**Kick-off: strap carrier for the 5 L laboratory bottle**

Media kitchens and hospital laboratories carry full 5 L glass bottles by the neck, with wet gloves. Bottles get dropped. We will sell a strap carrier complete with its bottle, pouring ring and screw cap. One person must be able to carry it and pour from it. We plan 3,000 sets a year.

**Given**
- Bottle to ISO 4796-1: 182 mm across, 330 mm high, with a GL 45 neck to DIN 168. Blown diameters vary by 1 %.
- The set is washed, wiped with 70 % ethanol and steamed at 121 °C fully assembled, with the cap loosened. It must drain.
- The autoclave has 450 mm of clear height.

**Targets**
- Carrying handle: 250 N for one minute, cold. Pouring handle: 120 N outward.
- If the straps are left slack, the bottle must still not fall out.
- Carrier without bottle, ring and cap: 0.5 kg at most.
- Room for a gloved hand 100 mm wide, with 35 mm for the fingers under the carrying handle.
- The bottle can be poured empty, with no more than 60 N at the pouring hand.
- The contents stay visible.
- The customer puts the bottle in without tools, pushing with 70 N at most.
- Closed and laid on its side, it doesn't leak.

**Cost**
The complete set should cost no more than 40 euros to make, with tooling spread over five years.

**Shop and suppliers**
We assemble and pack in house. Around us we have the usual suppliers to laboratory-ware firms: wire and sheet-metal shops, machinists, sewing rooms, extruders, plastics and rubber moulders, glassworks, die casters, foam converters and printers.

The designer's answer:

**What the hands and the glass must bear**

1. **Loads.** Five litres weigh 5 kg. I estimate 1.3 kg for the glass and 0.35 kg for the carrier, so about 65 N in the hand. I design the top handle for 300 N and the side handle for 150 N, which leaves a margin over the 250 and 120 N asked. At 300 N each side of the harness lifts 150 N. Along a bottle shoulder that lies at 40° to the axis, that is 150 / cos 40° = 196 N in a strap.

2. **Heat.** Everything sees 121 °C steam and ethanol. That leads to polypropylene (PP), heat-set woven tape, silicone, EPDM, PTFE and a steam-proof TPE.

**Hang it by the neck, or sling it from below?**

3. **A sling carries and the neck guides.** A collar with a handle would be the cheapest carrier, but every lift would then pull on the glass bead and on a few plastic teeth. Instead, one length of 20 x 1.5 mm webbing runs under the bottle and up both sides, with no splice in the loaded part. Two adjusters and two short shoulder straps join it to a neck collar, and the top handle hangs on the collar.

4. **The collar is the second line.** Four teeth sit 2 mm below the bead when the straps are tight, so tightening doesn't load the bead. If the straps stretch or are left slack, the teeth rise and catch it. The bead is 46.6 mm across and the barbs 44.6 mm, so they overlap by 1 mm a side when centred. Play round the neck can cut that to about 0.5 mm on one side, which the new teeth must allow for.

5. **Snap or clamp?** A screwed clamp could be reopened, but it adds pieces and can be left loose. I choose a snap. Slits 15 mm deep free the teeth, whose wall is 1.25 mm. A plain-strip sum gives 3 x 1.25 x 1 / (2 x 15²) = 0.8 % strain for 1 mm of spread; the curve of the tooth adds to that. The price is that the collar must be cut off to change the bottle. A groove marks the line, and a tunnel beneath it keeps the snips off the glass.

**Blown glass is never the same size twice**

6. **Adjusters take up the height.** A fixed strap can't both admit the bottle and hold it tight. The tails let out 50 mm for fitting and then pull tight. In each adjuster the loaded run presses the tail on a ridge, so the grip grows with the load. Lifting the nose frees it.

7. **Hoops take up the girth.** Two 25 mm hoops tie the uprights together, centred 69 and 188 mm above the bench. A bottle 1 % over size needs π x 182 x 0.01 = 5.7 mm more girth; the hoops have 10 mm. A 20 x 0.5 mm EPDM strip inside each hoop grips the glass.

**A soft foot that doesn't hold water**

8. **Short cup, not a sleeve.** A 3 mm silicone sleeve 200 mm high would weigh about 0.4 kg in its wall alone. With grips, webbing and floor it would pass 0.5 kg, and it would hide the contents. The cup is 46 mm high and 194 mm across, with a 4 mm floor.

9. **Strap and water below.** A channel 2.5 mm deep keeps the 1.5 mm strap 1 mm off the bench. Sixteen 6 mm drains lie in two rings, inside and outside the ring that the bottle stands on. Gutters lead from them to the heel.

**Two hands, one pour**

10. **Top grip.** The capped bottle reaches 339 mm above the bench. I put the handle's strap line at 391 mm. That leaves about 41 mm between grip and cap at the tightest place, and the whole set is about 398 mm high. The grip is 120 mm long in a straight line and 28 x 15 mm in the middle.

11. **Side grip low down.** The full bottle's centre of mass is about 190 mm from the collar's rim, where it turns. With the grip level with the upper hoop, the lever would be about 174 mm: 65 x 190 / 174 = 71 N, too much. Beside the lower hoop the lever is 265 mm: 65 x 190 / 265 = 47 N, even if nothing has run out yet.

12. **Emptying.** The shoulder lies at 40° to the axis, so its low side is level at 90 + 40 = 130° of tilt and drains beyond that. The carrying fingers meet an adjuster at about 135°, so the margin is small.

**Mouth and cap**

13. **Seal without a liner.** A 15° cone lip inside the cap wedges into the 30 mm bore and is squeezed by 0.18 mm. That takes 0.18 / tan 15° = 0.67 mm of travel, a sixth of a turn at 4 mm pitch.

14. **Pouring ring.** It snaps on a 37 mm lip. As moulded it is 40.8 mm across. Its seat stretches it by 0.35 mm a side, to about 41.5 mm, and it must pass the cap's 42.6 mm thread crests.

15. **Vent.** With a plain cap left shut in steam, the bottle can burst. Eighteen 3.5 mm holes in the cap's top, 173 mm² in all, open on a PTFE membrane that lets air and steam through and holds water back. It is an oil-repellent grade, so that wiping with ethanol doesn't soak it. Its backing of PP felt bonds to the cap.

**Making 3,000 sets**

- Collar: injection-moulded PP. The two halves meet at the middle of each strap bar, so the mould needs no slides.
- Adjusters: injection-moulded PP with 30 % glass. The 5 mm middle rung bears the loaded run and its weaker return, together about 1.4 x 196 = 274 N. With fixed ends it sees 274 x 21.5 / 12 / 12.3 = 40 MPa, above plain PP's yield of about 30. The rungs lie side by side in plan, so two halves form them.
- Grips: TPE injected round the webbing. To save tooling, one mould serves both handles.
- Cup: silicone, compression moulded. It is soft enough to strip off the pins that form its holes.
- Bottle: borosilicate 3.3, blown, annealed and printed. The bead gets a band of black enamel, fired with the print; it isn't drawn in the model yet.
- Cap and ring: injection-moulded PP. The cap needs an unscrewing core, on whose end the membrane is laid before each shot; the ring's small bead strips off.
- Bought in: woven tape, EPDM strip, die-cut membranes, woven arrow labels and thread. Straps are cut to length, folded on a jig and sewn.

**Order of assembly**

1. Mould a grip on the top strap and on the side strap, and the cap on its membrane.
2. Thread the base strap through the cup's two slots.
3. Sew the facings on the flat hoops, close the hoops on a gauge and sew them to the uprights.
4. Sew on the side strap and labels; fold and tack the tails' ends.
5. Sew the top strap and shoulder straps round the collar's bars, with the adjusters in the shoulder straps.
6. The customer stands the bottle in the cup, presses the collar on and feeds the tails through the adjusters, folded ends pinched flat.
7. The customer pulls both tails tight, and fits ring and cap.

**Check against the brief**

| Target | Verdict |
|---|---|
| Bottle size, 1 % scatter | Met: the hoops have 10 mm of spare girth against 5.7, and the soft cup gives |
| 121 °C, ethanol, draining | To be tested; materials and drains are chosen for it |
| 450 mm clear height | Met: about 398 mm |
| 250 N on top handle | To be tested |
| 120 N on side handle | To be tested, above all the sewn laps |
| Slack straps | Missed: the teeth overlap the bead by 1 mm when centred, but in PP the collar's slit roots may yield at 300 N |
| 0.5 kg | To be tested; estimate 0.35 kg |
| 100 mm hand, 35 mm for fingers | Met: 120 and about 41 mm |
| Pours empty, 60 N | Force met: at most 47 N, pulling square to the lever. Emptying to be tested: the shoulder slopes by only 5° at the end of the swing |
| Contents visible | Met: 94 mm of glass shows between the hoops, at front and back |
| Fitted without tools, 70 N | Missed with the plastic that the collar needs: estimate 55 N in PP, but PPSU is about 1.6 times as stiff, and 1.6 x 55 = 88 N with the same teeth |
| No leak on its side | To be tested |
| 40 euros | Not costed; shared grip and adjuster moulds, a collar mould without slides and stock tape serve it |

**Weak spots still open**

- With the teeth carrying 300 N, I estimate 24 to 34 MPa at the collar's slit roots, against a yield of about 30. A collar that isn't latched leaves only the straps to hold the bottle. The collar must be moulded in a plastic that stays strong in steam, such as PPSU; that is dearer and stiffer, so the teeth must be worked out anew to stay within the 70 N push. The glass bead is banded in black, as it shows whole only above a latched collar.
- Changing the bottle costs a collar, with the handle, shoulder straps and adjusters sewn to it.
- The hoops cover the 1.5, 4 and 4.5 L marks.
- In a pour the top handle leans toward the pouring hand.
- After steaming, the PP must cool before anyone lifts the bottle. Not everyone will wait, so tape, seams and adjusters must be tested to hold a full bottle hot.
- The cap must be loosened for steam. If that is forgotten the bottle can burst. The membrane vent is there to prevent it, at some cost, but nobody may rely on it until it has been tested. Its holes can hold about 0.35 ml of water.

**To do next**

The model that follows still has the collar in PP, with teeth to suit. All five points hold up its release.

1. Settle the collar's material and teeth, then load it with the straps slack.
2. Lift a full set straight from the steamer, by hoist and behind a screen.
3. Steam a full bottle with the vented cap shut, let it cool in the closed steamer, wipe the cap with ethanol, then lay it on its side.
4. Check that the bead's colour survives steam and ethanol.
5. Load both handles cold, pour a bottle empty, weigh the carrier, and cost the set with its new collar against the 40 euros.

design.py (build123d, millimetres) builds the pieces and their assembly, and ends with product, the parts list, where each made piece names the folder of its shop programs. Its other words: bodies: what moves as one, the first standing still; joins: how the copies of a body hold; joints: a tree, each at 0 in the pose drawn; holds_by: the pair that keeps a setting, or hand, or load; lifted: off the floor for this move; flexible: thin and springy; stops: copies that meet at the end of a range; order: each copy with the way it comes from, and how far; show: about six seconds of the product at work; comes_out: pulls right out; slack: loose by nature, but captive; slings: cloth or cord fast to two bodies; bends: pressed aside as the other moves; in_place: wound, tied or threaded where it sits; yearly: how many are made in a year; spec: the ratings, loads, sizes and flows of such a product; fills: oil, gas, sand, potting or vacuum in a vessel, not drawn.

FILE: design.py
"""Strap carrier on a 5 L GL 45 laboratory bottle."""

from itertools import pairwise
from math import asin, cos, degrees, hypot, pi, radians, sin, tan

from build123d import *


# Bottle, 5 L to ISO 4796-1; heights from its own base
BOTTLE_R, BOTTLE_H, HEEL_R = 91, 330, 30
GLASS, BASE = 3, 5  # wall and base
PUSH_UP, PUSH_UP_R, STANDING_R = 3, 25, 56  # the base is raised inside a standing ring
SHOULDER_H, SHOULDER_ANGLE, SHOULDER_R = 209, 40, 40
NECK_R, NECK_FOOT_R, NECK_BLEND, GLASS_FILLET = 21.5, 25.2, 15, 0.7  # inside the collar
BEAD_R, BEAD_H, BEAD_HIGH = 23.3, 302, 5
THREAD_D, PITCH, ROOT_R, BORE_R = 45, 4, 21, 15  # GL 45 neck, DIN 168
THREAD_FROM, THREAD_TO, MOUTH_CHAMFER = 311.5, 324, 0.8
SEAT_R, SEAT_HIGH, RING_CATCH, RING_BARB = 18.5, 5, 1.4, 0.3  # seat of the pouring ring
TICK_LITRES, TICK_WIDE, TICK_DEEP = 0.5, 1, 0.3
TICK_END, TICK_LONG, TICK_SHORT = -96, 16, 12  # degrees round the body

# Cap, GL 45, and pouring ring
CAP_R, CAP_H, CAP_DEEP, CAP_BAND, FLUTES = 27, 25.6, 23.6, 6.5, 36  # a ceiling of 2
RIM_GAP, LIP_LONG, LIP_ANGLE, LIP_TIP, LIP_SQUEEZE = 3, 6, 15, 0.5, 0.18  # the cone lip that the thread wedges into the mouth
CAP_VENTS, CAP_VENT_D, MEMBRANE_R, MEMBRANE_T = ((5, 6), (10, 12)), 3.5, 13, 1  # rings of holes (radius, count) in the cap's top, over a membrane
RING_WALL, RING_PROUD, RING_FLARE = 0.8, 1.5, 1.1  # stretched on its seat, it passes the crests of a GL 45 cap's thread, 42.6 across
RING_GRIP, RING_SEAL = 0.2, 0.35  # in the groove, and at the rim, where it stays tight at 121 C

# Base cup
CUP_R, CUP_H, CUP_HEEL, CUP_WALL = 97, 46, 32, 3
CUP_LEAN = 3  # degrees
FLOOR = 4
DIMPLES, DIMPLE_ROWS = 52, (22, 38, 54)  # a row; degrees down the heel
DIMPLE_R, DIMPLE_DEEP, VENT_D = 11, 1.2, 4
DRAINS, DRAIN_D, DRAIN_RINGS = 8, 6, (42, 65)  # inside and outside the bottle's standing ring
GUTTER_W, GUTTER_DEEP, CHANNEL = 4, 1.5, 2.5  # under the floor: from the drains to the heel, and for the base strap
SLOT_TOP, SLING_R = 23, 25  # where the base strap leaves the wall, and its bend round the heel
SLOT_FROM, SLOT_TO = 86, 92.6

# Webbing; bend radii are those of its centre line
WEB, STRAP_W, HOOP_W, SLOT_W = 1.5, 20, 25, 21.5
PLY = WEB + 0.05  # from one layer to the next
TIGHT, EASY, GENTLE = 1.5 * WEB, 4, 20
SEAM, FLAP, FLAP_OUT = 36, 9, 3.5  # a sewn lap; the flap of a tail's stop, and how far it stands off
TAIL_RUNS, TAIL_SLACK = (120, 112), 50  # how far the near and far tail run back to their stops, and what is let out to fit the bottle
HOOP_Z = 69, 188
HOOP_EASE = 10  # of girth, for a bottle 1% over size and the seam's scatter
FACING_W, FACING_T = 20, 0.5  # the hoops' anti-slip face
HOOP_LAP, LAP_AT = 24, 146  # degrees
LABEL_L, LABEL_W, LABEL_T, LABEL_FROM_END = 22, 14, 0.5, 48

# Collar; places along the shoulder count downhill from its corner, and lifts from the glass
COLLAR_R, COLLAR_BLEND, COLLAR_LIFT, TOOTH_WALL = 25, 10, 1.5, 1.25
OVERTRAVEL = 2  # from the teeth up to the bead, when the straps hold the collar down on the shoulder
TEETH, SLIT_W, SLIT_DEEP = 4, 2.6, 15
BARB, BARB_HIGH, BARB_ARC, RAMP = 1, 5.5, 40, 12  # in the middle of each tooth; its width and lead-in in degrees
HANDLE_BAR, STRAP_BAR = -87.5, -71.5
BAR_R, BAR_RISE, RISE_ANGLE = 2.85, 3.3, 55  # inside the straps' loops; a handle bar is oval, deeper along its load
WINDOW, WINDOW_R = 5.6, 3.3  # the opening behind a bar
# the hem at even steps from a strap bar to a handle bar: along, lift, radius, how far it rises, and which way the skirt faces beside it
HEM = [(-71.2, 5, 3, 0.2, 54), (-70.9, 5.1, 3.05, 0.2, 54), (-70.2, 4.1, 2.5, 0.2, 51), (-72, 4.2, 2.6, 0.3, 53),
       (-79.5, 4.9, 2.8, 1.7, 84), (-86.5, 5.6, 3, 3.3, 136), (-87.5, 5.5, 3, 3.3, 136)]
FLARE_R = 3
GATE_PAD = 3, 4, 3  # on the hem at the rear: the stub of a gate large enough to pack the bars
CUT_AT, CUT_WALL, BLADE_R = 135, 2.6, 4  # the cutting line under the rear slit
MARK_W, MARK_DEEP, MARK_FROM = 0.8, 0.3, 3.5

# Adjuster, a ladder lock, from its top rung
RUNG_R, LOCK_ALONG, LOCK_LIFT = 2.5, -36, 4.4
MIDDLE_RUNG, PINCH = Vector(16.6, 6.8), Vector(21.5, 0.7)  # the loaded run climbs from one to the other, and so presses the tail on the nose
RIDGE_ANGLE, RIDGE_R = -122, 0.5  # the square ridge on the nose's edge that bites into the tail
NOSE_T, NOSE_R, NOSE_CENTRE, NOSE_TIP = 3, 8, Vector(32, 3.5), Vector(36, 11.3)
RAIL, DRAFT = 3.2, 1
RAIL_SIDE = [(-4, -3.2, 2.5), (16, -2, 20), (42, 2, 3), (38, 14, 6), (21, 14, 10), (11, 5.5, 10), (-4, 3.2, 2.5)]

# Grips, and the handles that they sit on; the top handle stands upright and centred
GRIP_R, GRIP_ANGLE = 100, 37  # half of the arc
GRIP_W, GRIP_T = (25, 28), (6, 15)  # at the ends, in the middle
RIBS, RIB_PITCH = 8, 6.5  # degrees
GROOVE_DEEP, GROOVE_R, GROOVE_CROWN = 1.8, 5, 40
STUD_ROWS, STUDS_ACROSS, STUD_PITCH, STUD_R, STUD_HIGH = 17, 5, 4, 1.6, 0.9
PIN_D, PIN_SPAN = 2, 12  # holes of the mould's pins, which pinch the webbing at every second groove
TOP_Z, KNEE_RUN, KNEE_R = 391, 22, 16
SIDE_CENTRE, SIDE_TILT, VEE_RUN = Vector(58, 96), -13, 17
CREST_CENTRE, CREST_R = Vector(105.5, 175), 25
NEAR_TAIL_DIP, NEAR_TAIL_END, FAR_TAIL_END = Vector(98.6, 206.3), Vector(161, 129), Vector(103, 106)


def polar(r, angle):
    return Vector(r * cos(radians(angle)), r * sin(radians(angle)))


def shoulder(along, lift):
    """A place (radius, height) by the bottle's shoulder, lift above the glass."""
    return Vector(BOTTLE_R, FLOOR + SHOULDER_H) + polar(along, SHOULDER_ANGLE - 90) + polar(lift, SHOULDER_ANGLE)


def shoulder_z(r, lift):
    """The height at which the cone that lies lift above the shoulder has the radius r."""
    return shoulder((r - shoulder(0, lift).X) / sin(radians(SHOULDER_ANGLE)), lift).Y


def outline(corners):
    """A face from (x, y) or (x, y, radius) corners."""
    with BuildSketch() as face:
        Polygon(*[corner[:2] for corner in corners], align=None)
        for x, y, radius in (corner for corner in corners if len(corner) == 3):
            fillet(face.vertices().sort_by_distance((x, y, 0))[0], radius)
    return face.sketch


def left(way):
    return Vector(-way.Y, way.X)


def straights(route):
    """Start, end and direction of each straight of a band.
    A route lists (centre, radius) of its bends, + to the left, between its two ends (radius 0)."""
    runs = []
    for (a, ra), (b, rb) in pairwise(route):
        way = (b - a).normalized().rotate(Axis.Z, -degrees(asin((rb - ra) / (b - a).length)))
        runs.append((a - left(way) * ra, b - left(way) * rb, way))
    return runs


def enclosed(runs):
    """The face inside straights that arcs join; a line leads from the last back to the first."""
    with BuildSketch() as face:
        with BuildLine():
            for start, end, _ in runs:
                Line(start, end)
            for (_, start, way), (end, _, _) in pairwise(runs):
                TangentArc(start, end, tangent=way)
            Line(runs[-1][1], runs[0][0])
        make_face()
    return face.sketch


def band(route, thick=WEB):
    """The edge view of a band that follows the route."""
    sides = [[(a + left(way) * off, b + left(way) * off, way) for a, b, way in straights(route)] for off in (thick / 2, -thick / 2)]
    with BuildSketch() as edge:
        with BuildLine():
            for side in sides:
                for start, end, _ in side:
                    Line(start, end)
                for (_, start, way), (end, _, _) in pairwise(side):
                    TangentArc(start, end, tangent=way)
            Line(sides[0][0][0], sides[1][0][0])
            Line(sides[0][-1][1], sides[1][-1][1])
        make_face()
    return edge.sketch


RIM_Z, COLLAR_Z, SEAT_H = FLOOR + BOTTLE_H, FLOOR + BEAD_H - OVERTRAVEL, BOTTLE_H - SEAT_HIGH
CAP_Z = RIM_Z + RIM_GAP - CAP_DEEP
CAP_MOUTH = FLOOR + THREAD_FROM - CAP_Z
ON_GLASS = BOTTLE_R + WEB / 2
HOOP_R = ON_GLASS + FACING_T
UPRIGHT_X = HOOP_R + WEB
ON_BAR, ON_RUNG = BAR_R + WEB / 2, RUNG_R + WEB / 2
HANDLE_PIVOT, STRAP_PIVOT, LOCK = shoulder(HANDLE_BAR, BAR_R + PLY), shoulder(STRAP_BAR, BAR_R + PLY), shoulder(LOCK_ALONG, LOCK_LIFT)


# ---- Bottle, pouring ring and cap

ROOM_R = BOTTLE_R - GLASS
RAISED_BASE = [(PUSH_UP_R, PUSH_UP, 150), (STANDING_R, 0, 60)]
RING_SEAT = [(SEAT_R - RING_BARB, 0), (SEAT_R - RING_BARB, RING_CATCH), (SEAT_R, RING_CATCH + 1.5 * RING_BARB)]
BOTTLE_OUTSIDE = [
    (0, PUSH_UP), *RAISED_BASE, (BOTTLE_R, 0, HEEL_R), (BOTTLE_R, SHOULDER_H, SHOULDER_R), (NECK_FOOT_R, shoulder_z(NECK_FOOT_R, 0) - FLOOR, NECK_BLEND),
    (NECK_R, BEAD_H, GLASS_FILLET), (BEAD_R, BEAD_H, 0.3), (BEAD_R, BEAD_H + BEAD_HIGH / 2, 2), (ROOT_R, BEAD_H + BEAD_HIGH, 2),
    (ROOT_R, THREAD_FROM - 1, 1), (THREAD_D / 2, THREAD_FROM), (THREAD_D / 2, THREAD_TO),
    (SEAT_R + RING_WALL, SEAT_H), *[(r, SEAT_H + z, GLASS_FILLET) for r, z in RING_SEAT], (SEAT_R, BOTTLE_H, 1), (0, BOTTLE_H)]
BOTTLE_INSIDE = [
    (0, BASE + PUSH_UP), *[(r, BASE + z, blend) for r, z, blend in RAISED_BASE],
    (ROOM_R, BASE, HEEL_R - GLASS), (ROOM_R, shoulder_z(ROOM_R, -GLASS) - FLOOR, SHOULDER_R - GLASS),
    (BORE_R, shoulder_z(BORE_R, -GLASS) - FLOOR, NECK_BLEND + GLASS), (BORE_R, BOTTLE_H - MOUTH_CHAMFER),
    (BORE_R + MOUTH_CHAMFER + 1, BOTTLE_H + 1), (0, BOTTLE_H + 1)]


def level(litres):
    """The height of so many litres, allowing for what the round heel and the raised base take."""
    heel = HEEL_R - GLASS
    taken = (1 - pi / 4) * heel**2 * 2 * pi * (ROOM_R - 0.22 * heel) + PUSH_UP * pi * ((PUSH_UP_R + STANDING_R) / 2)**2
    return BASE + (litres * 1e6 + taken) / (pi * ROOM_R**2)


TICKS = [(level(k * TICK_LITRES), TICK_SHORT if k % 2 else TICK_LONG) for k in range(2, 10)]


def make_bottle():
    with BuildPart() as bottle:
        with BuildSketch(Plane.XZ):
            add(outline(BOTTLE_OUTSIDE))
            add(outline(BOTTLE_INSIDE), mode=Mode.SUBTRACT)
        revolve(axis=Axis.Z)
        for height, span in TICKS:
            with BuildSketch(Plane.XZ.rotated((0, 0, TICK_END - span))), Locations((BOTTLE_R, height)):
                Rectangle(2 * TICK_DEEP, TICK_WIDE)
            revolve(axis=Axis.Z, revolution_arc=span, mode=Mode.SUBTRACT)
    return bottle.part


RING_R, RING_H = SEAT_R + RING_WALL + RING_FLARE, SEAT_HIGH + RING_PROUD


def make_pouring_ring():  # it is stretched over the bottle's lip and fills the groove under it, whose flank draws it down on the ledge
    outer = SEAT_R + RING_WALL
    with BuildPart() as ring:
        with BuildSketch(Plane.XZ):
            add(outline([(outer, 0), (outer + 0.1, SEAT_HIGH - 0.5), (RING_R, RING_H - 0.7), (RING_R, RING_H), (outer + 0.2, RING_H),
                         (SEAT_R - RING_GRIP, SEAT_HIGH - 0.3), (SEAT_R - RING_SEAL, SEAT_HIGH - 1.2),
                         *[(r - RING_GRIP, z, GLASS_FILLET) for r, z in RING_SEAT[::-1]]]))
        revolve(axis=Axis.Z)
    return ring.part


def make_cap():
    bore = THREAD_D / 2  # GL 45 thread
    root = BORE_R + LIP_SQUEEZE + (RIM_GAP + MOUTH_CHAMFER) * tan(radians(LIP_ANGLE))
    tip, tip_z = root - LIP_LONG * tan(radians(LIP_ANGLE)), CAP_DEEP - LIP_LONG
    with BuildPart() as cap:
        with BuildSketch(Plane.XZ):
            add(outline([(bore + 1.2, 0), (CAP_R, 0), (CAP_R - 0.2, CAP_BAND, 0.4), (CAP_R - 0.9, CAP_BAND), (CAP_R - 1.3, CAP_H, 2),
                         (0, CAP_H), (0, CAP_DEEP), (tip - LIP_TIP - 0.1, CAP_DEEP, 0.4), (tip - LIP_TIP, tip_z), (tip, tip_z), (root, CAP_DEEP, 0.4),
                         (bore, CAP_DEEP, 0.5), (bore, CAP_MOUTH)]))
        revolve(axis=Axis.Z)
        with Locations((0, 0, CAP_BAND + 0.3)), PolarLocations(CAP_R - 0.5, FLUTES):
            Cone(1.3, 1.7, CAP_H - CAP_BAND, align=(Align.CENTER, Align.CENTER, Align.MIN), mode=Mode.SUBTRACT)
        for radius, count in CAP_VENTS:
            with Locations((0, 0, CAP_DEEP)), PolarLocations(radius, count):
                Cylinder(CAP_VENT_D / 2, 3 * (CAP_H - CAP_DEEP), mode=Mode.SUBTRACT)
    return cap.part


def make_membrane():  # it lies under the cap's ceiling, inside the lip
    with BuildPart() as membrane:
        Cylinder(MEMBRANE_R, MEMBRANE_T, align=(Align.CENTER, Align.CENTER, Align.MIN))
    return membrane.part


# ---- Base cup

CUP_CORNER = CUP_R - CUP_H * tan(radians(CUP_LEAN))
HEEL_CENTRE = Vector(CUP_CORNER - CUP_HEEL * tan(radians(45 - CUP_LEAN / 2)), CUP_HEEL)
CUP_ROOM = [(0, FLOOR), (CUP_CORNER - CUP_WALL, FLOOR, CUP_HEEL - CUP_WALL), (CUP_R - CUP_WALL, CUP_H), (0, CUP_H)]


def on_heel(rows, every=1):
    """Staggered places on the heel, z outward, clear of the strap's channel."""
    places = []
    for row in rows:
        spot = HEEL_CENTRE + polar(CUP_HEEL, -DIMPLE_ROWS[row])
        places += [Rot(Z=(k + row / 2) * 360 / DIMPLES) * Pos(spot.X, 0, spot.Y) * Rot(Y=90 + DIMPLE_ROWS[row]) for k in range(0, DIMPLES, every)]
    return [place for place in places if abs(place.position.Y) > SLOT_W / 2 + 5]


def make_base_cup():
    with BuildPart() as cup:
        with BuildSketch(Plane.XZ) as wall:
            add(outline([(0, 0), (CUP_CORNER, 0, CUP_HEEL), (CUP_R, CUP_H), (0, CUP_H)]))
            add(outline(CUP_ROOM), mode=Mode.SUBTRACT)
            fillet(wall.vertices().group_by(Axis.Y)[-1], 1)
        revolve(axis=Axis.Z)
        with BuildSketch(Plane.XZ):  # two slots for the base strap, and its channel under the floor
            with Locations((0, SLOT_TOP)):
                Rectangle(2 * CUP_R, CUP_H, align=(Align.CENTER, Align.MAX))
            with Locations((0, CHANNEL)):
                RectangleRounded(2 * BOTTLE_R, 2 * CUP_H, SLING_R - WEB / 2, align=(Align.CENTER, Align.MIN), mode=Mode.SUBTRACT)
            with GridLocations(SLOT_FROM + SLOT_TO, 0, 2, 1):
                Rectangle(SLOT_TO - SLOT_FROM, 2 * CUP_H)
        extrude(amount=SLOT_W / 2, both=True, mode=Mode.SUBTRACT)
        for radius in DRAIN_RINGS:
            with PolarLocations(radius, DRAINS, 180 / DRAINS):
                Cylinder(DRAIN_D / 2, 3 * FLOOR, mode=Mode.SUBTRACT)
        with PolarLocations(DRAIN_RINGS[0], DRAINS, 180 / DRAINS):
            Box(CUP_R, GUTTER_W, 2 * GUTTER_DEEP, align=(Align.MIN, Align.CENTER, Align.CENTER), mode=Mode.SUBTRACT)
        with Locations(on_heel((0, 1, 2))), Locations((0, 0, DIMPLE_R - DIMPLE_DEEP)):
            Sphere(DIMPLE_R, rotation=(0, -90, 0), mode=Mode.SUBTRACT)
        with Locations(on_heel((0, 1), every=2)):
            Cylinder(VENT_D / 2, 3 * FLOOR, mode=Mode.SUBTRACT)
    return cup.part


# ---- Collar, from its top face

def on_collar(along, lift):
    return shoulder(along, lift) - Vector(0, COLLAR_Z)


WAIST_X = COLLAR_R + COLLAR_BLEND + 0.15
WAIST = Vector(WAIST_X, shoulder_z(WAIST_X, COLLAR_LIFT + TOOTH_WALL + COLLAR_BLEND) - COLLAR_Z)  # centre of the blend from neck to skirt
HEM_PLANES = [Plane.XZ.rotated((0, 0, 90 * k / (len(HEM) - 1))) for k in range(len(HEM))]
COLLAR_BARS = [(Rot(Z=90 * k) * Pos(pivot.X, 0, pivot.Y - COLLAR_Z), polar(rise, RISE_ANGLE))
               for k, (pivot, rise) in enumerate([(STRAP_PIVOT, 0), (HANDLE_PIVOT, BAR_RISE)] * 2)]
GATE_PLACE = COLLAR_BARS[2][0] * Pos(BAR_R - 1.1, -SLOT_W / 2 - 2.5, 0.2)


def hem_centres(along, lift, rise):
    return on_collar(along, lift), on_collar(along, lift) + polar(rise, RISE_ANGLE)


def collar_wall(along, lift, radius, rise, facing):
    """The straights of a section: down the outside, round the hem and up the inside. The wall thickens from the teeth to the hem."""
    foot, crest = hem_centres(along, lift, rise)
    flare = crest + polar(radius + FLARE_R, facing) + polar(0.5, facing + 90)
    return straights([(Vector(COLLAR_R, 0), 0), (WAIST, COLLAR_BLEND), (flare, FLARE_R), (crest, -radius), (foot, -radius),
                      (WAIST, -COLLAR_BLEND - TOOTH_WALL), (Vector(COLLAR_R - TOOTH_WALL, 0), 0)])


def window():
    """The drafted opening behind a bar, from the bar's middle."""
    with BuildPart() as opening:
        with BuildSketch(), Locations((-WINDOW, 0)):
            RectangleRounded(SLOT_W, SLOT_W, WINDOW_R, align=(Align.MIN, Align.CENTER))
        extrude(amount=2 * WINDOW, taper=-DRAFT, both=True)
    return opening.part


def skirt_line(turn):
    """A place on the skirt's outer face at the root of a slit, x downhill and z outward, and the length from there to the hem."""
    start, end, way = collar_wall(*HEM[len(HEM) // 2])[1]
    root = start + way * (-SLIT_DEEP - start.Y) / way.Y
    return Rot(Z=turn) * Plane(origin=(root.X, 0, root.Y), x_dir=(way.X, 0, way.Y), z_dir=(-way.Y, 0, way.X)).location, (end - root).length


def slits():
    root, top = SLIT_W / 2, SLIT_W / 2 + 0.45
    with BuildPart() as gaps:
        with BuildSketch(*[skirt_line((k + 0.5) * 360 / TEETH)[0] for k in range(TEETH)]):
            add(outline([(-1.5 * SLIT_DEEP, -top), (0, -root, root - 0.05), (0, root, root - 0.05), (-1.5 * SLIT_DEEP, top)]))
        extrude(amount=SLIT_DEEP / 2, both=True)
    return gaps.part


def blade_room():
    """A tunnel under the cutting line thins the wall and keeps the snips off the glass."""
    face, long = skirt_line(CUT_AT)
    with BuildPart() as tunnel, Locations(face * Pos(long / 2, 0, -BLADE_R - CUT_WALL)):
        Cylinder(BLADE_R, long + 2 * BLADE_R, rotation=(0, 90, 0))
    return tunnel.part


def make_collar():
    tip, in_wall = BEAD_R - BARB, COLLAR_R - TOOTH_WALL / 2
    face, long = skirt_line(CUT_AT)
    with BuildPart() as collar:
        for plane, row in zip(HEM_PLANES, HEM):
            with BuildSketch(plane):
                add(enclosed(collar_wall(*row)))
        loft()
        mirror(about=Plane.XZ)
        mirror(about=Plane.YZ)
        for k in range(TEETH):
            with BuildSketch(Plane.XZ.rotated((0, 0, k * 360 / TEETH - BARB_ARC / 2))):
                Polygon((tip, 0), (tip + BARB_HIGH * tan(radians(RAMP)), -BARB_HIGH), (in_wall + 0.3, -BARB_HIGH - 1.3), (in_wall, 0), align=None)
            revolve(axis=Axis.Z, revolution_arc=BARB_ARC)
        for place, rise in COLLAR_BARS:
            add(place * window(), mode=Mode.SUBTRACT)
            with BuildSketch(place * Plane.XZ.location), Locations(rise / 2):
                SlotOverall(2 * BAR_R + rise.length, 2 * BAR_R, rotation=RISE_ANGLE)
            extrude(amount=SLOT_W / 2 + 0.3, both=True)
        with Locations(GATE_PLACE):
            Box(*GATE_PAD)
        add(slits(), mode=Mode.SUBTRACT)
        with BuildSketch(face * Pos(long / 2 + MARK_FROM, 0, -MARK_DEEP)):  # the collar comes off only by a cut along this groove
            SlotOverall(long, MARK_W)
        extrude(amount=2 * MARK_DEEP, taper=-60, mode=Mode.SUBTRACT)
        add(blade_room(), mode=Mode.SUBTRACT)
    return collar.part


# ---- Adjuster

NOSE_ROUTE = [(PINCH, 0), (NOSE_CENTRE, -NOSE_R), (NOSE_TIP, 0)]


def make_adjuster():
    low, high = min(p[1] for p in RAIL_SIDE) - 1, max(p[1] for p in RAIL_SIDE) + 1
    with BuildPart() as adjuster:
        with BuildSketch(Plane.XZ):
            add(outline(RAIL_SIDE))
        extrude(amount=SLOT_W, both=True)
        with BuildSketch(Plane.YZ), Locations((0, low)):  # two drafted rails
            Trapezoid(SLOT_W + 2 * RAIL + 0.6, high - low, 90 - DRAFT, align=(Align.CENTER, Align.MIN))
        extrude(amount=BOTTLE_R, both=True, mode=Mode.INTERSECT)
        with BuildSketch(Plane.XY.offset((low + high) / 2)):
            Rectangle(2 * BOTTLE_R, SLOT_W)
        extrude(amount=high, taper=-DRAFT, both=True, mode=Mode.SUBTRACT)
        flanks = adjuster.faces().sort_by(Axis.Y)
        fillet(flanks[0].edges() + flanks[-1].edges(), 0.8)
        with BuildSketch(Plane.XZ):  # top rung, middle rung, and the nose whose edge pinches the tail
            with Locations((0, 0), MIDDLE_RUNG):
                Circle(RUNG_R)
            add(band(NOSE_ROUTE, NOSE_T))
            with Locations(PINCH, NOSE_TIP):
                Circle(NOSE_T / 2)
            with Locations(PINCH):
                RectangleRounded(NOSE_T / 2, NOSE_T / 2, RIDGE_R, rotation=RIDGE_ANGLE - 45, align=Align.MIN)
        extrude(amount=SLOT_W / 2 + 1, both=True)
    return adjuster.part


# ---- Grip, from the middle of its strap

def grip_size(angle):
    """Width and thickness of the grip, so many degrees from its middle."""
    swell = cos(radians(90 * angle / GRIP_ANGLE))
    return [end + (middle - end) * swell for end, middle in (GRIP_W, GRIP_T)]


def on_grip(angle, face=0, out=0):
    """A place on the strap's centre line (face 0), the grip's back (1) or its underside (-1)."""
    return Pos(Z=-GRIP_R) * Rot(Y=angle) * Pos(Z=GRIP_R + face * (grip_size(angle)[1] / 2 + out))


def gripped_strap():
    """The length of webbing that lies in the grip, and a little more."""
    with BuildPart() as strap:
        with BuildSketch(Plane(on_grip(-GRIP_ANGLE - 1) * Plane.YZ.location)):
            Rectangle(STRAP_W, WEB)
        revolve(axis=Axis((0, 0, -GRIP_R), (0, 1, 0)), revolution_arc=2 * GRIP_ANGLE + 2)
    return strap.part


def make_grip():
    grooves = [(k - RIBS / 2) * RIB_PITCH for k in range(RIBS + 1)]
    rows = [(degrees((k - STUD_ROWS // 2) * STUD_PITCH / GRIP_R), STUDS_ACROSS - k % 2) for k in range(STUD_ROWS)]
    studs = [on_grip(angle, -1, STUD_HIGH - STUD_R) * Pos(Y=(k - (count - 1) / 2) * STUD_PITCH) for angle, count in rows for k in range(count)]
    pins = [on_grip(angle).position + (0, side * PIN_SPAN / 2, 0) for angle in grooves[::2] for side in (-1, 1)]
    studs = [stud for stud in studs if all(hypot(stud.position.X - pin.X, stud.position.Y - pin.Y) > STUD_R + PIN_D / 2 for pin in pins)]
    with BuildPart() as grip:
        for angle in (k * (GRIP_ANGLE + 2) / 4 for k in range(-4, 5)):
            wide, thick = grip_size(angle)
            with BuildSketch(Plane(on_grip(angle) * Plane.YZ.location)):
                RectangleRounded(wide, thick, 0.4 * thick)
        loft()
        Box(2 * GRIP_R * sin(radians(GRIP_ANGLE)), GRIP_R, GRIP_R, mode=Mode.INTERSECT)  # the ends lie along the mould's pull
        with Locations([on_grip(angle, 1, GROOVE_R - GROOVE_DEEP - GROOVE_CROWN) for angle in grooves]):
            Torus(GROOVE_CROWN, GROOVE_R, rotation=(0, 90, 0), mode=Mode.SUBTRACT)
        with Locations(studs):
            Sphere(STUD_R, rotation=(0, -90, 0))
        with Locations(pins):
            Cylinder(PIN_D / 2, 2 * GRIP_T[1], mode=Mode.SUBTRACT)
        add(gripped_strap(), mode=Mode.SUBTRACT)
    return grip.part


# ---- Webbing, drawn as it lies on the bottle

CORNER = shoulder(-SHOULDER_R * tan(radians(SHOULDER_ANGLE / 2)), -SHOULDER_R)
RUN_R = SHOULDER_R + PLY / 2
HOOP_FOOT, HOOP_TOP = HOOP_Z[0] - HOOP_W / 2, HOOP_Z[1] + HOOP_W / 2
HOOP_BACK, HOOP_FRONT = Vector(0, HOOP_EASE / 4), Vector(0, -HOOP_EASE / 4)  # the uprights press the hoops on the glass, so the ease gathers between them


def mirrored(route):
    """The route on the other side of the axis, run toward it."""
    return [(Vector(-centre.X, centre.Y), radius) for centre, radius in reversed(route)]


def upward(x, z, radius):
    """A bend that a rising strap passes at (x, z)."""
    return Vector(x - radius, z), radius


def sewn_loop(before, eye, radius, lap, out=0):
    """The end of a route that comes from the bend before, turns back round the centres of its eye and is sewn on itself."""
    _, end, way = straights([before, (eye[0], radius)])[0]
    hand = 1 if radius > 0 else -1
    meet = end - way * (2 * abs(radius) + EASY + (eye[-1] - eye[0]).length) + left(way) * hand * PLY
    return [*[(centre, radius) for centre in eye], (meet + left(way) * hand * EASY, -hand * EASY), (meet - way * lap + left(way) * hand * out, 0)]


def past_grip(centre, angle, run, radius):
    """A bend of that radius, run beyond where a strap leaves its grip's arc clockwise at angle."""
    return centre + polar(GRIP_R - radius, angle) + polar(run, angle - 90), -radius


def tail_stop(before, centre):
    """A tail is folded under once and tacked beside the fold. The flap stands off as a barb, which catches on the adjuster's middle rung;
    pinched flat, its two layers (3) pass the slot (3.8), so that a spare handle and collar go on without sewing."""
    return sewn_loop(before, [centre], -TIGHT, FLAP, FLAP_OUT)


def through_lock(end, *over):
    """Over the upper hoop, under the adjuster's nose, up round its middle rung, back between nose and run, and on to the stop."""
    rung, pinch = (shoulder(LOCK_ALONG + spot.X, LOCK_LIFT + spot.Y) for spot in (MIDDLE_RUNG, PINCH))
    route = [(OVER_HOOP, EASY), (CORNER, RUN_R), (pinch, -TIGHT - PLY), (rung, -ON_RUNG), (pinch, TIGHT), (CORNER, -RUN_R - PLY), *over]
    return route + tail_stop(route[-1], end)


OVER_HOOP = upward(UPRIGHT_X, HOOP_TOP, EASY)[0]
NEAR_TAIL = through_lock(NEAR_TAIL_END, (NEAR_TAIL_DIP, EASY), (CREST_CENTRE, -CREST_R - PLY))
FAR_TAIL = through_lock(FAR_TAIL_END, (OVER_HOOP, -EASY - PLY))


def base_route():
    """One length from the far tail, under the cup, to the near tail."""
    rise = [upward(ON_GLASS, CHANNEL - WEB / 2 + SLING_R, SLING_R), upward(ON_GLASS, CUP_H - 5, -GENTLE), upward(UPRIGHT_X, HOOP_FOOT, GENTLE)]
    return [*mirrored(rise + FAR_TAIL), *rise, *NEAR_TAIL]


def side_route():
    """From a lap at the upper hoop, through the side grip and back over the cup's rim, to a lap at the lower hoop."""
    on_upright = UPRIGHT_X + WEB
    return [upward(on_upright, HOOP_TOP - EASY - SEAM, 0), upward(on_upright, HOOP_TOP - EASY, -EASY),
            (CREST_CENTRE, -CREST_R), (SIDE_CENTRE, -GRIP_R), past_grip(SIDE_CENTRE, SIDE_TILT - GRIP_ANGLE - 1, VEE_RUN, EASY),
            upward(CUP_R + PLY / 2, CUP_H - 1, EASY), upward(on_upright, HOOP_FOOT, -EASY), upward(on_upright, HOOP_FOOT + SEAM, 0)]


def top_route():
    """Through the top grip, with a sewn loop round a collar bar at each end."""
    centre = Vector(0, TOP_Z - GRIP_R)
    knee = past_grip(centre, 90 - GRIP_ANGLE - 1, KNEE_RUN, KNEE_R)
    leg = [knee, *sewn_loop(knee, [HANDLE_PIVOT, HANDLE_PIVOT + polar(BAR_RISE, RISE_ANGLE)], -ON_BAR, SEAM)]
    return [*mirrored(leg), (centre, -GRIP_R), *leg]


def shoulder_route():
    """A flat ring round a collar bar and the adjuster's top rung, sewn through its three layers."""
    under, upper, lower = LOCK_LIFT - ON_RUNG, STRAP_BAR + 9.5, LOCK_ALONG - 8.5
    return [(shoulder(lower + 4, under + PLY), 0), (shoulder(upper - 1, under + PLY - EASY), EASY), (STRAP_PIVOT, -ON_BAR),
            (shoulder(upper, under + 2 * PLY + EASY), EASY), (shoulder(lower, under + 2 * PLY + EASY), EASY),
            (LOCK, -ON_RUNG), (shoulder(upper - 1, under), 0)]


def round_bottle(radius):
    """Clockwise from the hoop's lap, once round."""
    start = HOOP_BACK + polar(radius, LAP_AT) + polar(2, LAP_AT + 90)
    return [(start, 0), (HOOP_BACK, -radius), (HOOP_FRONT, -radius), (HOOP_BACK, -radius)]


def hoop_route():
    """Round the bottle, then up over its own end in a lap."""
    outer, end = HOOP_R + PLY, LAP_AT - HOOP_LAP
    return [*round_bottle(HOOP_R), (HOOP_BACK + polar(outer - GENTLE + 0.03, LAP_AT + 2), -GENTLE), (HOOP_BACK, -outer),
            (HOOP_BACK + polar(outer, end) + polar(2, end - 90), 0)]


def facing_route():
    """Inside the hoop, as far as the rise to its lap."""
    radius, end = BOTTLE_R + FACING_T / 2, LAP_AT + HOOP_LAP / 2 + 2
    return [*round_bottle(radius), (HOOP_BACK + polar(radius, end) + polar(10, end - 90), 0)]


def webbing(route, width=STRAP_W, plane=Plane.XZ, thick=WEB):
    with BuildPart() as strap:
        with BuildSketch(plane):
            add(band(route, thick))
        extrude(amount=width / 2, both=True)
    return strap.part


def make_base_strap():
    return webbing(base_route())


def make_side_strap():
    return webbing(side_route())


def make_top_strap():
    return webbing(top_route())


def make_shoulder_strap():
    return webbing(shoulder_route())


def make_hoop():
    return webbing(hoop_route(), HOOP_W, Plane.XY)


def make_hoop_facing():
    return webbing(facing_route(), FACING_W, Plane.XY, FACING_T)


def make_label():
    with BuildPart() as label:
        Box(LABEL_L, LABEL_W, LABEL_T, align=(Align.CENTER, Align.CENTER, Align.MIN))
    return label.part


def on_tail(tail):
    """The label's place on the outer face of a tail."""
    _, end, way = straights(tail)[-3]
    middle = end - way * LABEL_FROM_END + left(way) * WEB / 2
    return Plane(origin=(middle.X, 0, middle.Y), x_dir=(way.X, 0, way.Y), z_dir=(-way.Y, 0, way.X)).location


SIDES = Rot(Z=0), Rot(Z=180)
LOCK_PLACE = Pos(LOCK.X, 0, LOCK.Y) * Rot(Y=90 - SHOULDER_ANGLE)
TAIL_PLACES = [side * on_tail(tail) for side, tail in zip(SIDES, (NEAR_TAIL, FAR_TAIL))]
TOP_GRIP_PLACE = Pos(Z=TOP_Z) * Rot(Z=90)
SIDE_GRIP_PLACE = Pos(SIDE_CENTRE.X, 0, SIDE_CENTRE.Y) * Rot(Y=90 - SIDE_TILT) * Pos(Z=GRIP_R)

if __name__ == "__main__":
    grip, hoop, facing = make_grip(), make_hoop(), make_hoop_facing()
    shoulder_strap, adjuster, label = make_shoulder_strap(), make_adjuster(), make_label()
    assembly = Compound(children=[
        Location() * make_base_cup(),  # Base cup-1
        Location() * make_base_strap(),  # Base strap-1
        *[Pos(Z=z) * hoop for z in HOOP_Z],  # Hoop
        *[Pos(Z=z) * facing for z in HOOP_Z],  # Hoop facing
        Location() * make_side_strap(),  # Side strap-1
        Rot(Z=90) * make_top_strap(),  # Top strap-1
        *[place * grip for place in (TOP_GRIP_PLACE, SIDE_GRIP_PLACE)],  # Grip
        Pos(Z=COLLAR_Z) * make_collar(),  # Collar-1
        *[side * shoulder_strap for side in SIDES],  # Shoulder strap
        *[side * LOCK_PLACE * adjuster for side in SIDES],  # Adjuster
        *[place * label for place in TAIL_PLACES],  # Label
        Pos(Z=FLOOR) * make_bottle(),  # Bottle-1
        Pos(Z=FLOOR + SEAT_H) * make_pouring_ring(),  # Pouring ring-1
        Pos(Z=CAP_Z) * make_cap(),  # Cap-1
        Pos(Z=CAP_Z + CAP_DEEP - MEMBRANE_T) * make_membrane(),  # Membrane-1
    ])

WEBBING = {"material": "fabric", "finish": "black fabric"}  # woven PP, heat-set by its weaver against shrinking in steam
NECK_THREAD = {"male": True, "d": THREAD_D, "pitch": PITCH, "from": [0, 0, THREAD_FROM], "to": [0, 0, THREAD_TO]}
CAP_THREAD = {"male": False, "d": THREAD_D, "pitch": PITCH, "from": [0, 0, CAP_MOUTH], "to": [0, 0, CAP_DEEP - PITCH]}
LOCKS = [("near lock", "Adjuster-1", 1), ("far lock", "Adjuster-2", -1)]
TAILS = [("near tail", "Adjuster-1"), ("far tail", "Adjuster-2")]
CAP_FREE, CAP_OFF = 360 * (THREAD_TO - THREAD_FROM) / PITCH, 2880  # degrees: off its thread, and clear of the mouth
CAP_SEATS = round(360 * LIP_SQUEEZE / tan(radians(LIP_ANGLE)) / PITCH)  # degrees from the lip's first touch to shut
EMPTY = 90 + SHOULDER_ANGLE  # degrees of tilt at which the shoulder drains
SWING = 135  # degrees, until the carrying fingers come down on an adjuster
LOCK_OPEN, LOCK_OVER = 60, 145  # degrees: a nose lifted until the webbing runs freely, and turned over on to the collar
NOSE_AT = (LOCK_PLACE * Pos(NOSE_TIP.X, 0, NOSE_TIP.Y)).position
CAP_AT = [0, -CAP_R + 1, CAP_Z + CAP_H / 2]
SEAL = ["Cap-1", "Bottle-1"]
WRAP = ["Adjuster-1", "Base strap-1"]  # the taut strap lies round the middle rung and is pinched on the nose's ridge

product = {
    "name": "Strap carrier on a 5 L GL 45 bottle",
    "yearly": 3000,
    "pieces": {
        "Base cup": {"folder": "base_cup", "material": "silicone", "finish": "#fbc402 rubber"},
        "Base strap": {"folder": "base_strap", **WEBBING},
        "Hoop": {"folder": "hoop", **WEBBING},
        "Hoop facing": {"folder": "hoop_facing", "material": "rubber EPDM", "finish": "black rubber"},
        "Side strap": {"folder": "side_strap", **WEBBING},
        "Top strap": {"folder": "top_strap", **WEBBING},
        "Shoulder strap": {"folder": "shoulder_strap", **WEBBING},
        "Label": {"folder": "label", "material": "fabric", "finish": "#55555a fabric"},
        "Grip": {"folder": "grip", "material": "TPE", "finish": "black rubber"},  # a steam-proof TPV (EPDM in PP), which fuses to the webbing with no hot cure
        "Collar": {"folder": "collar", "material": "PP", "finish": "#ffd900 plastic"},
        "Adjuster": {"folder": "adjuster", "material": "PP-GF30", "finish": "black plastic"},
        "Bottle": {"folder": "bottle", "material": "borosilicate glass 3.3", "finish": "clear", "threads": [NECK_THREAD]},  # the bead's black enamel isn't drawn
        "Pouring ring": {"folder": "pouring_ring", "material": "PP", "finish": "#0c20c0 plastic", "flexible": True},
        "Cap": {"folder": "cap", "material": "PP", "finish": "#0c20c0 plastic", "threads": [CAP_THREAD]},
        "Membrane": {"folder": "membrane", "material": "PTFE", "finish": "#f4f4f4 plastic"},  # backed with PP felt, to which the cap bonds
    },
    "bodies": {
        "handle": ["Grip-1", "Top strap-1"],
        "cradle": ["Base cup-1", "Base strap-1", "Hoop-1", "Hoop-2", "Hoop facing-1", "Hoop facing-2", "Side strap-1", "Grip-2",
                   "Collar-1", "Shoulder strap-1", "Shoulder strap-2", "Bottle-1", "Pouring ring-1"],
        "near lock": ["Adjuster-1"], "far lock": ["Adjuster-2"], "near tail": ["Label-1"], "far tail": ["Label-2"], "cap": ["Cap-1", "Membrane-1"]},
    "joins": [
        ["Grip-1", "Top strap-1", "overmould"], ["Grip-2", "Side strap-1", "overmould"], ["Cap-1", "Membrane-1", "overmould"],
        ["Hoop facing-1", "Hoop-1", "sew"], ["Hoop facing-2", "Hoop-2", "sew"],
        *[[copy, "Base strap-1", "sew"] for copy in ("Hoop-1", "Hoop-2", "Side strap-1", "Label-1", "Label-2")],
        *[[strap, "Collar-1", "tie"] for strap in ("Top strap-1", "Shoulder strap-1", "Shoulder strap-2")],  # wound round its bars and sewn on themselves
        ["Base cup-1", "Base strap-1", "rests"],  # it is also captive, as the strap runs through its two slots
        ["Bottle-1", "Base cup-1", "rests"], ["Collar-1", "Bottle-1", "snap"], ["Pouring ring-1", "Bottle-1", "snap"]],
    "joints": [
        {"name": "pour", "type": "hinge", "on": "handle", "moves": "cradle", "at": [COLLAR_R, 0, COLLAR_Z], "axis": [0, -1, 0],
         "range": [0, SWING], "slack": True, "holds_by": "hand", "lifted": True},
        {"name": "cap", "type": "screw", "on": "cradle", "moves": "cap", "at": [0, 0, RIM_Z], "axis": [0, 0, 1], "pitch": PITCH,
         "range": [0, CAP_OFF], "comes_out": True, "holds_by": SEAL},
        # lifting a nose opens its pinch and lets the webbing run back
        *[{"name": name, "type": "hinge", "on": "cradle", "moves": name, "at": [side * LOCK.X, 0, LOCK.Y], "axis": [0, -side, 0],
           "range": [0, LOCK_OVER], "holds_by": [adjuster, "Base strap-1"]} for name, adjuster, side in LOCKS],
        *[{"name": name, "type": "slide", "on": "cradle", "moves": name, "at": place.position, "axis": place.x_axis.direction,
           "range": [-run, 0], "holds_by": [adjuster, "Base strap-1"]} for (name, adjuster), place, run in zip(TAILS, TAIL_PLACES, TAIL_RUNS)]],
    "stops": [{"joint": "cap", "at": 0, "between": SEAL}],
    "slings": [["Top strap-1", "handle", "cradle"], ["Base strap-1", "near lock", "far lock"], ["Base strap-1", "near tail", "far tail"]],
    "bends": [[tape, f"Adjuster-{k}"] for k in (1, 2) for tape in ("Base strap-1", f"Label-{k}")],
    "order": [  # each grip is moulded where it sits, and the top strap's ends are threaded round their bars before they are sewn
        {"group": "top handle", "steps": [{"put": ["Top strap-1"]}, {"put": ["Grip-1"], "from": [0, 0, 1], "travel": 40}]},
        {"group": "side handle", "steps": [{"put": ["Side strap-1"]}, {"put": ["Grip-2"], "from": [1, 0, 0], "travel": 60}]},
        {"group": "vented cap", "steps": [{"put": ["Membrane-1"]}, {"put": ["Cap-1"], "from": [0, 0, 1], "travel": 30}]},
        {"group": "yoke", "steps": [
            {"put": ["Collar-1"]},
            {"put": ["@top handle"], "from": [0, 0, 1], "travel": 40},
            {"put": ["Adjuster-1", "Adjuster-2"], "from": [0, 0, -1], "travel": 20},
            {"put": ["Shoulder strap-1", "Shoulder strap-2"], "in_place": "threaded"}]},
        {"put": ["Base cup-1"]},
        {"put": ["Base strap-1"], "in_place": "threaded"},
        {"put": ["Hoop-1", "Hoop-2"], "in_place": "wound"},  # laid round once and lapped
        {"put": ["Hoop facing-1", "Hoop facing-2"], "in_place": "wound"},  # each comes with its hoop, to which it is sewn flat
        {"put": ["@side handle"], "from": [1, 0, 0], "travel": 80},
        {"put": ["Label-1"], "from": [1, 0, 0.5], "travel": 20},
        {"put": ["Label-2"], "from": [-1, 0, 0], "travel": 20},
        {"put": ["Bottle-1"], "from": [0, 0, 1], "travel": 250},
        {"put": ["@yoke"], "from": [0, 0, 1], "travel": 130},  # also sold as the spare; the tails are fed through its adjusters with their flaps pinched flat
        {"put": ["Pouring ring-1"], "from": [0, 0, 1], "travel": 10},
        {"put": ["@vented cap"], "from": [0, 0, 1], "travel": 25}],
    "show": [
        {"move": {"near lock": 35, "far lock": 35}, "seconds": 0.5}, {"move": {"near lock": 0, "far lock": 0}, "seconds": 0.5},
        {"move": {"cap": CAP_OFF}, "seconds": 1.2}, {"move": {"pour": 130}, "seconds": 1.8},
        {"move": {"pour": 0}, "seconds": 1.3}, {"move": {"cap": 0}, "seconds": 1.2}],
    "fills": [{"in": "Bottle-1", "of": "water", "litres": 5}],
    "spec": {
        "size": [None, 2 * CUP_R, 398],
        "mates": [["Bottle-1", "GL45 neck"], ["Cap-1", "GL45 cap"]],
        "wetted": ["Bottle-1", "Pouring ring-1", "Cap-1", "Membrane-1"], "meets": ["water", "ethanol", "autoclave"], "range_c": [0, 121],
        # proof loads, held for a minute; the lasting load is the filled weight, 65 N
        "loads": [{"on": "Grip-1", "newtons": 300, "way": [0, 0, 1]}, {"on": "Grip-2", "newtons": 150, "way": [1, 0, 0]}],
        "flows": [{"of": "water", "bar": 0.03, "in": [0, 0, SHOULDER_H], "out": [0, -CAP_R - 3, CAP_Z - 1], "open": {"cap": CAP_OFF}, "shut": {"cap": 0}}],
        "acts": [
            {"act": "loosen strap", "joint": "near lock", "from": 0, "to": LOCK_OPEN, "grip": "Adjuster-1", "at": NOSE_AT, "hold": "Bottle-1",
             "by": [WRAP], "curve": [[0, 0], [10, 5], [18, 16], [25, 5], [LOCK_OPEN, 3]], "source": "worked"},
            {"act": "lock collar", "mate": "GL45 bottle", "from": 0, "to": 35, "grip": "Collar-1", "at": [35, 0, COLLAR_Z - 18], "hold": "Bottle-1",
             "by": [["Collar-1", "Bottle-1"]], "curve": [[0, 0], [10, 0], [11, 11], [23.5, 8], [24, 0], [26, 0], [29, 55], [31, 55], [32.7, 40], [33, 0], [35, 0]], "source": "worked"},
            {"act": "tighten strap", "joint": "near tail", "from": -TAIL_SLACK, "to": 0, "grip": "Label-1", "at": TAIL_PLACES[0].position, "hold": "Bottle-1",
             "by": [WRAP], "curve": [[-TAIL_SLACK, 0], [2 - TAIL_SLACK, 6], [-8, 8], [0, 40]], "source": "worked"},
            {"act": "lift", "mate": "bench", "from": 0, "to": 100, "grip": "Grip-1", "at": [0, 0, TOP_Z], "by": ["weight"],
             "curve": [[0, 0], [10, 65], [100, 65]], "source": "worked"},
            {"act": "screw cap open", "joint": "cap", "from": 0, "to": CAP_FREE, "grip": "Cap-1", "at": CAP_AT, "hold": "Bottle-1", "by": [SEAL],
             "curve": [[0, 1000], [CAP_SEATS, 30], [CAP_FREE, 20]], "source": "worked"},  # once the lip has relaxed
            {"act": "pour", "joint": "pour", "from": 0, "to": EMPTY, "grip": "Grip-2", "at": SIDE_GRIP_PLACE.position, "hold": "Grip-1", "by": ["weight"],
             "curve": [[0, 0], [45, 27], [70, 39], [80, 34], [90, 25], [100, 16], [110, 12], [EMPTY, 9]], "source": "worked"},
            {"act": "screw cap close", "joint": "cap", "from": CAP_FREE, "to": 0, "grip": "Cap-1", "at": CAP_AT, "hold": "Bottle-1", "by": [SEAL],
             "curve": [[CAP_FREE, 20], [CAP_SEATS, 30], [0, 2000]], "source": "worked"}]},
}
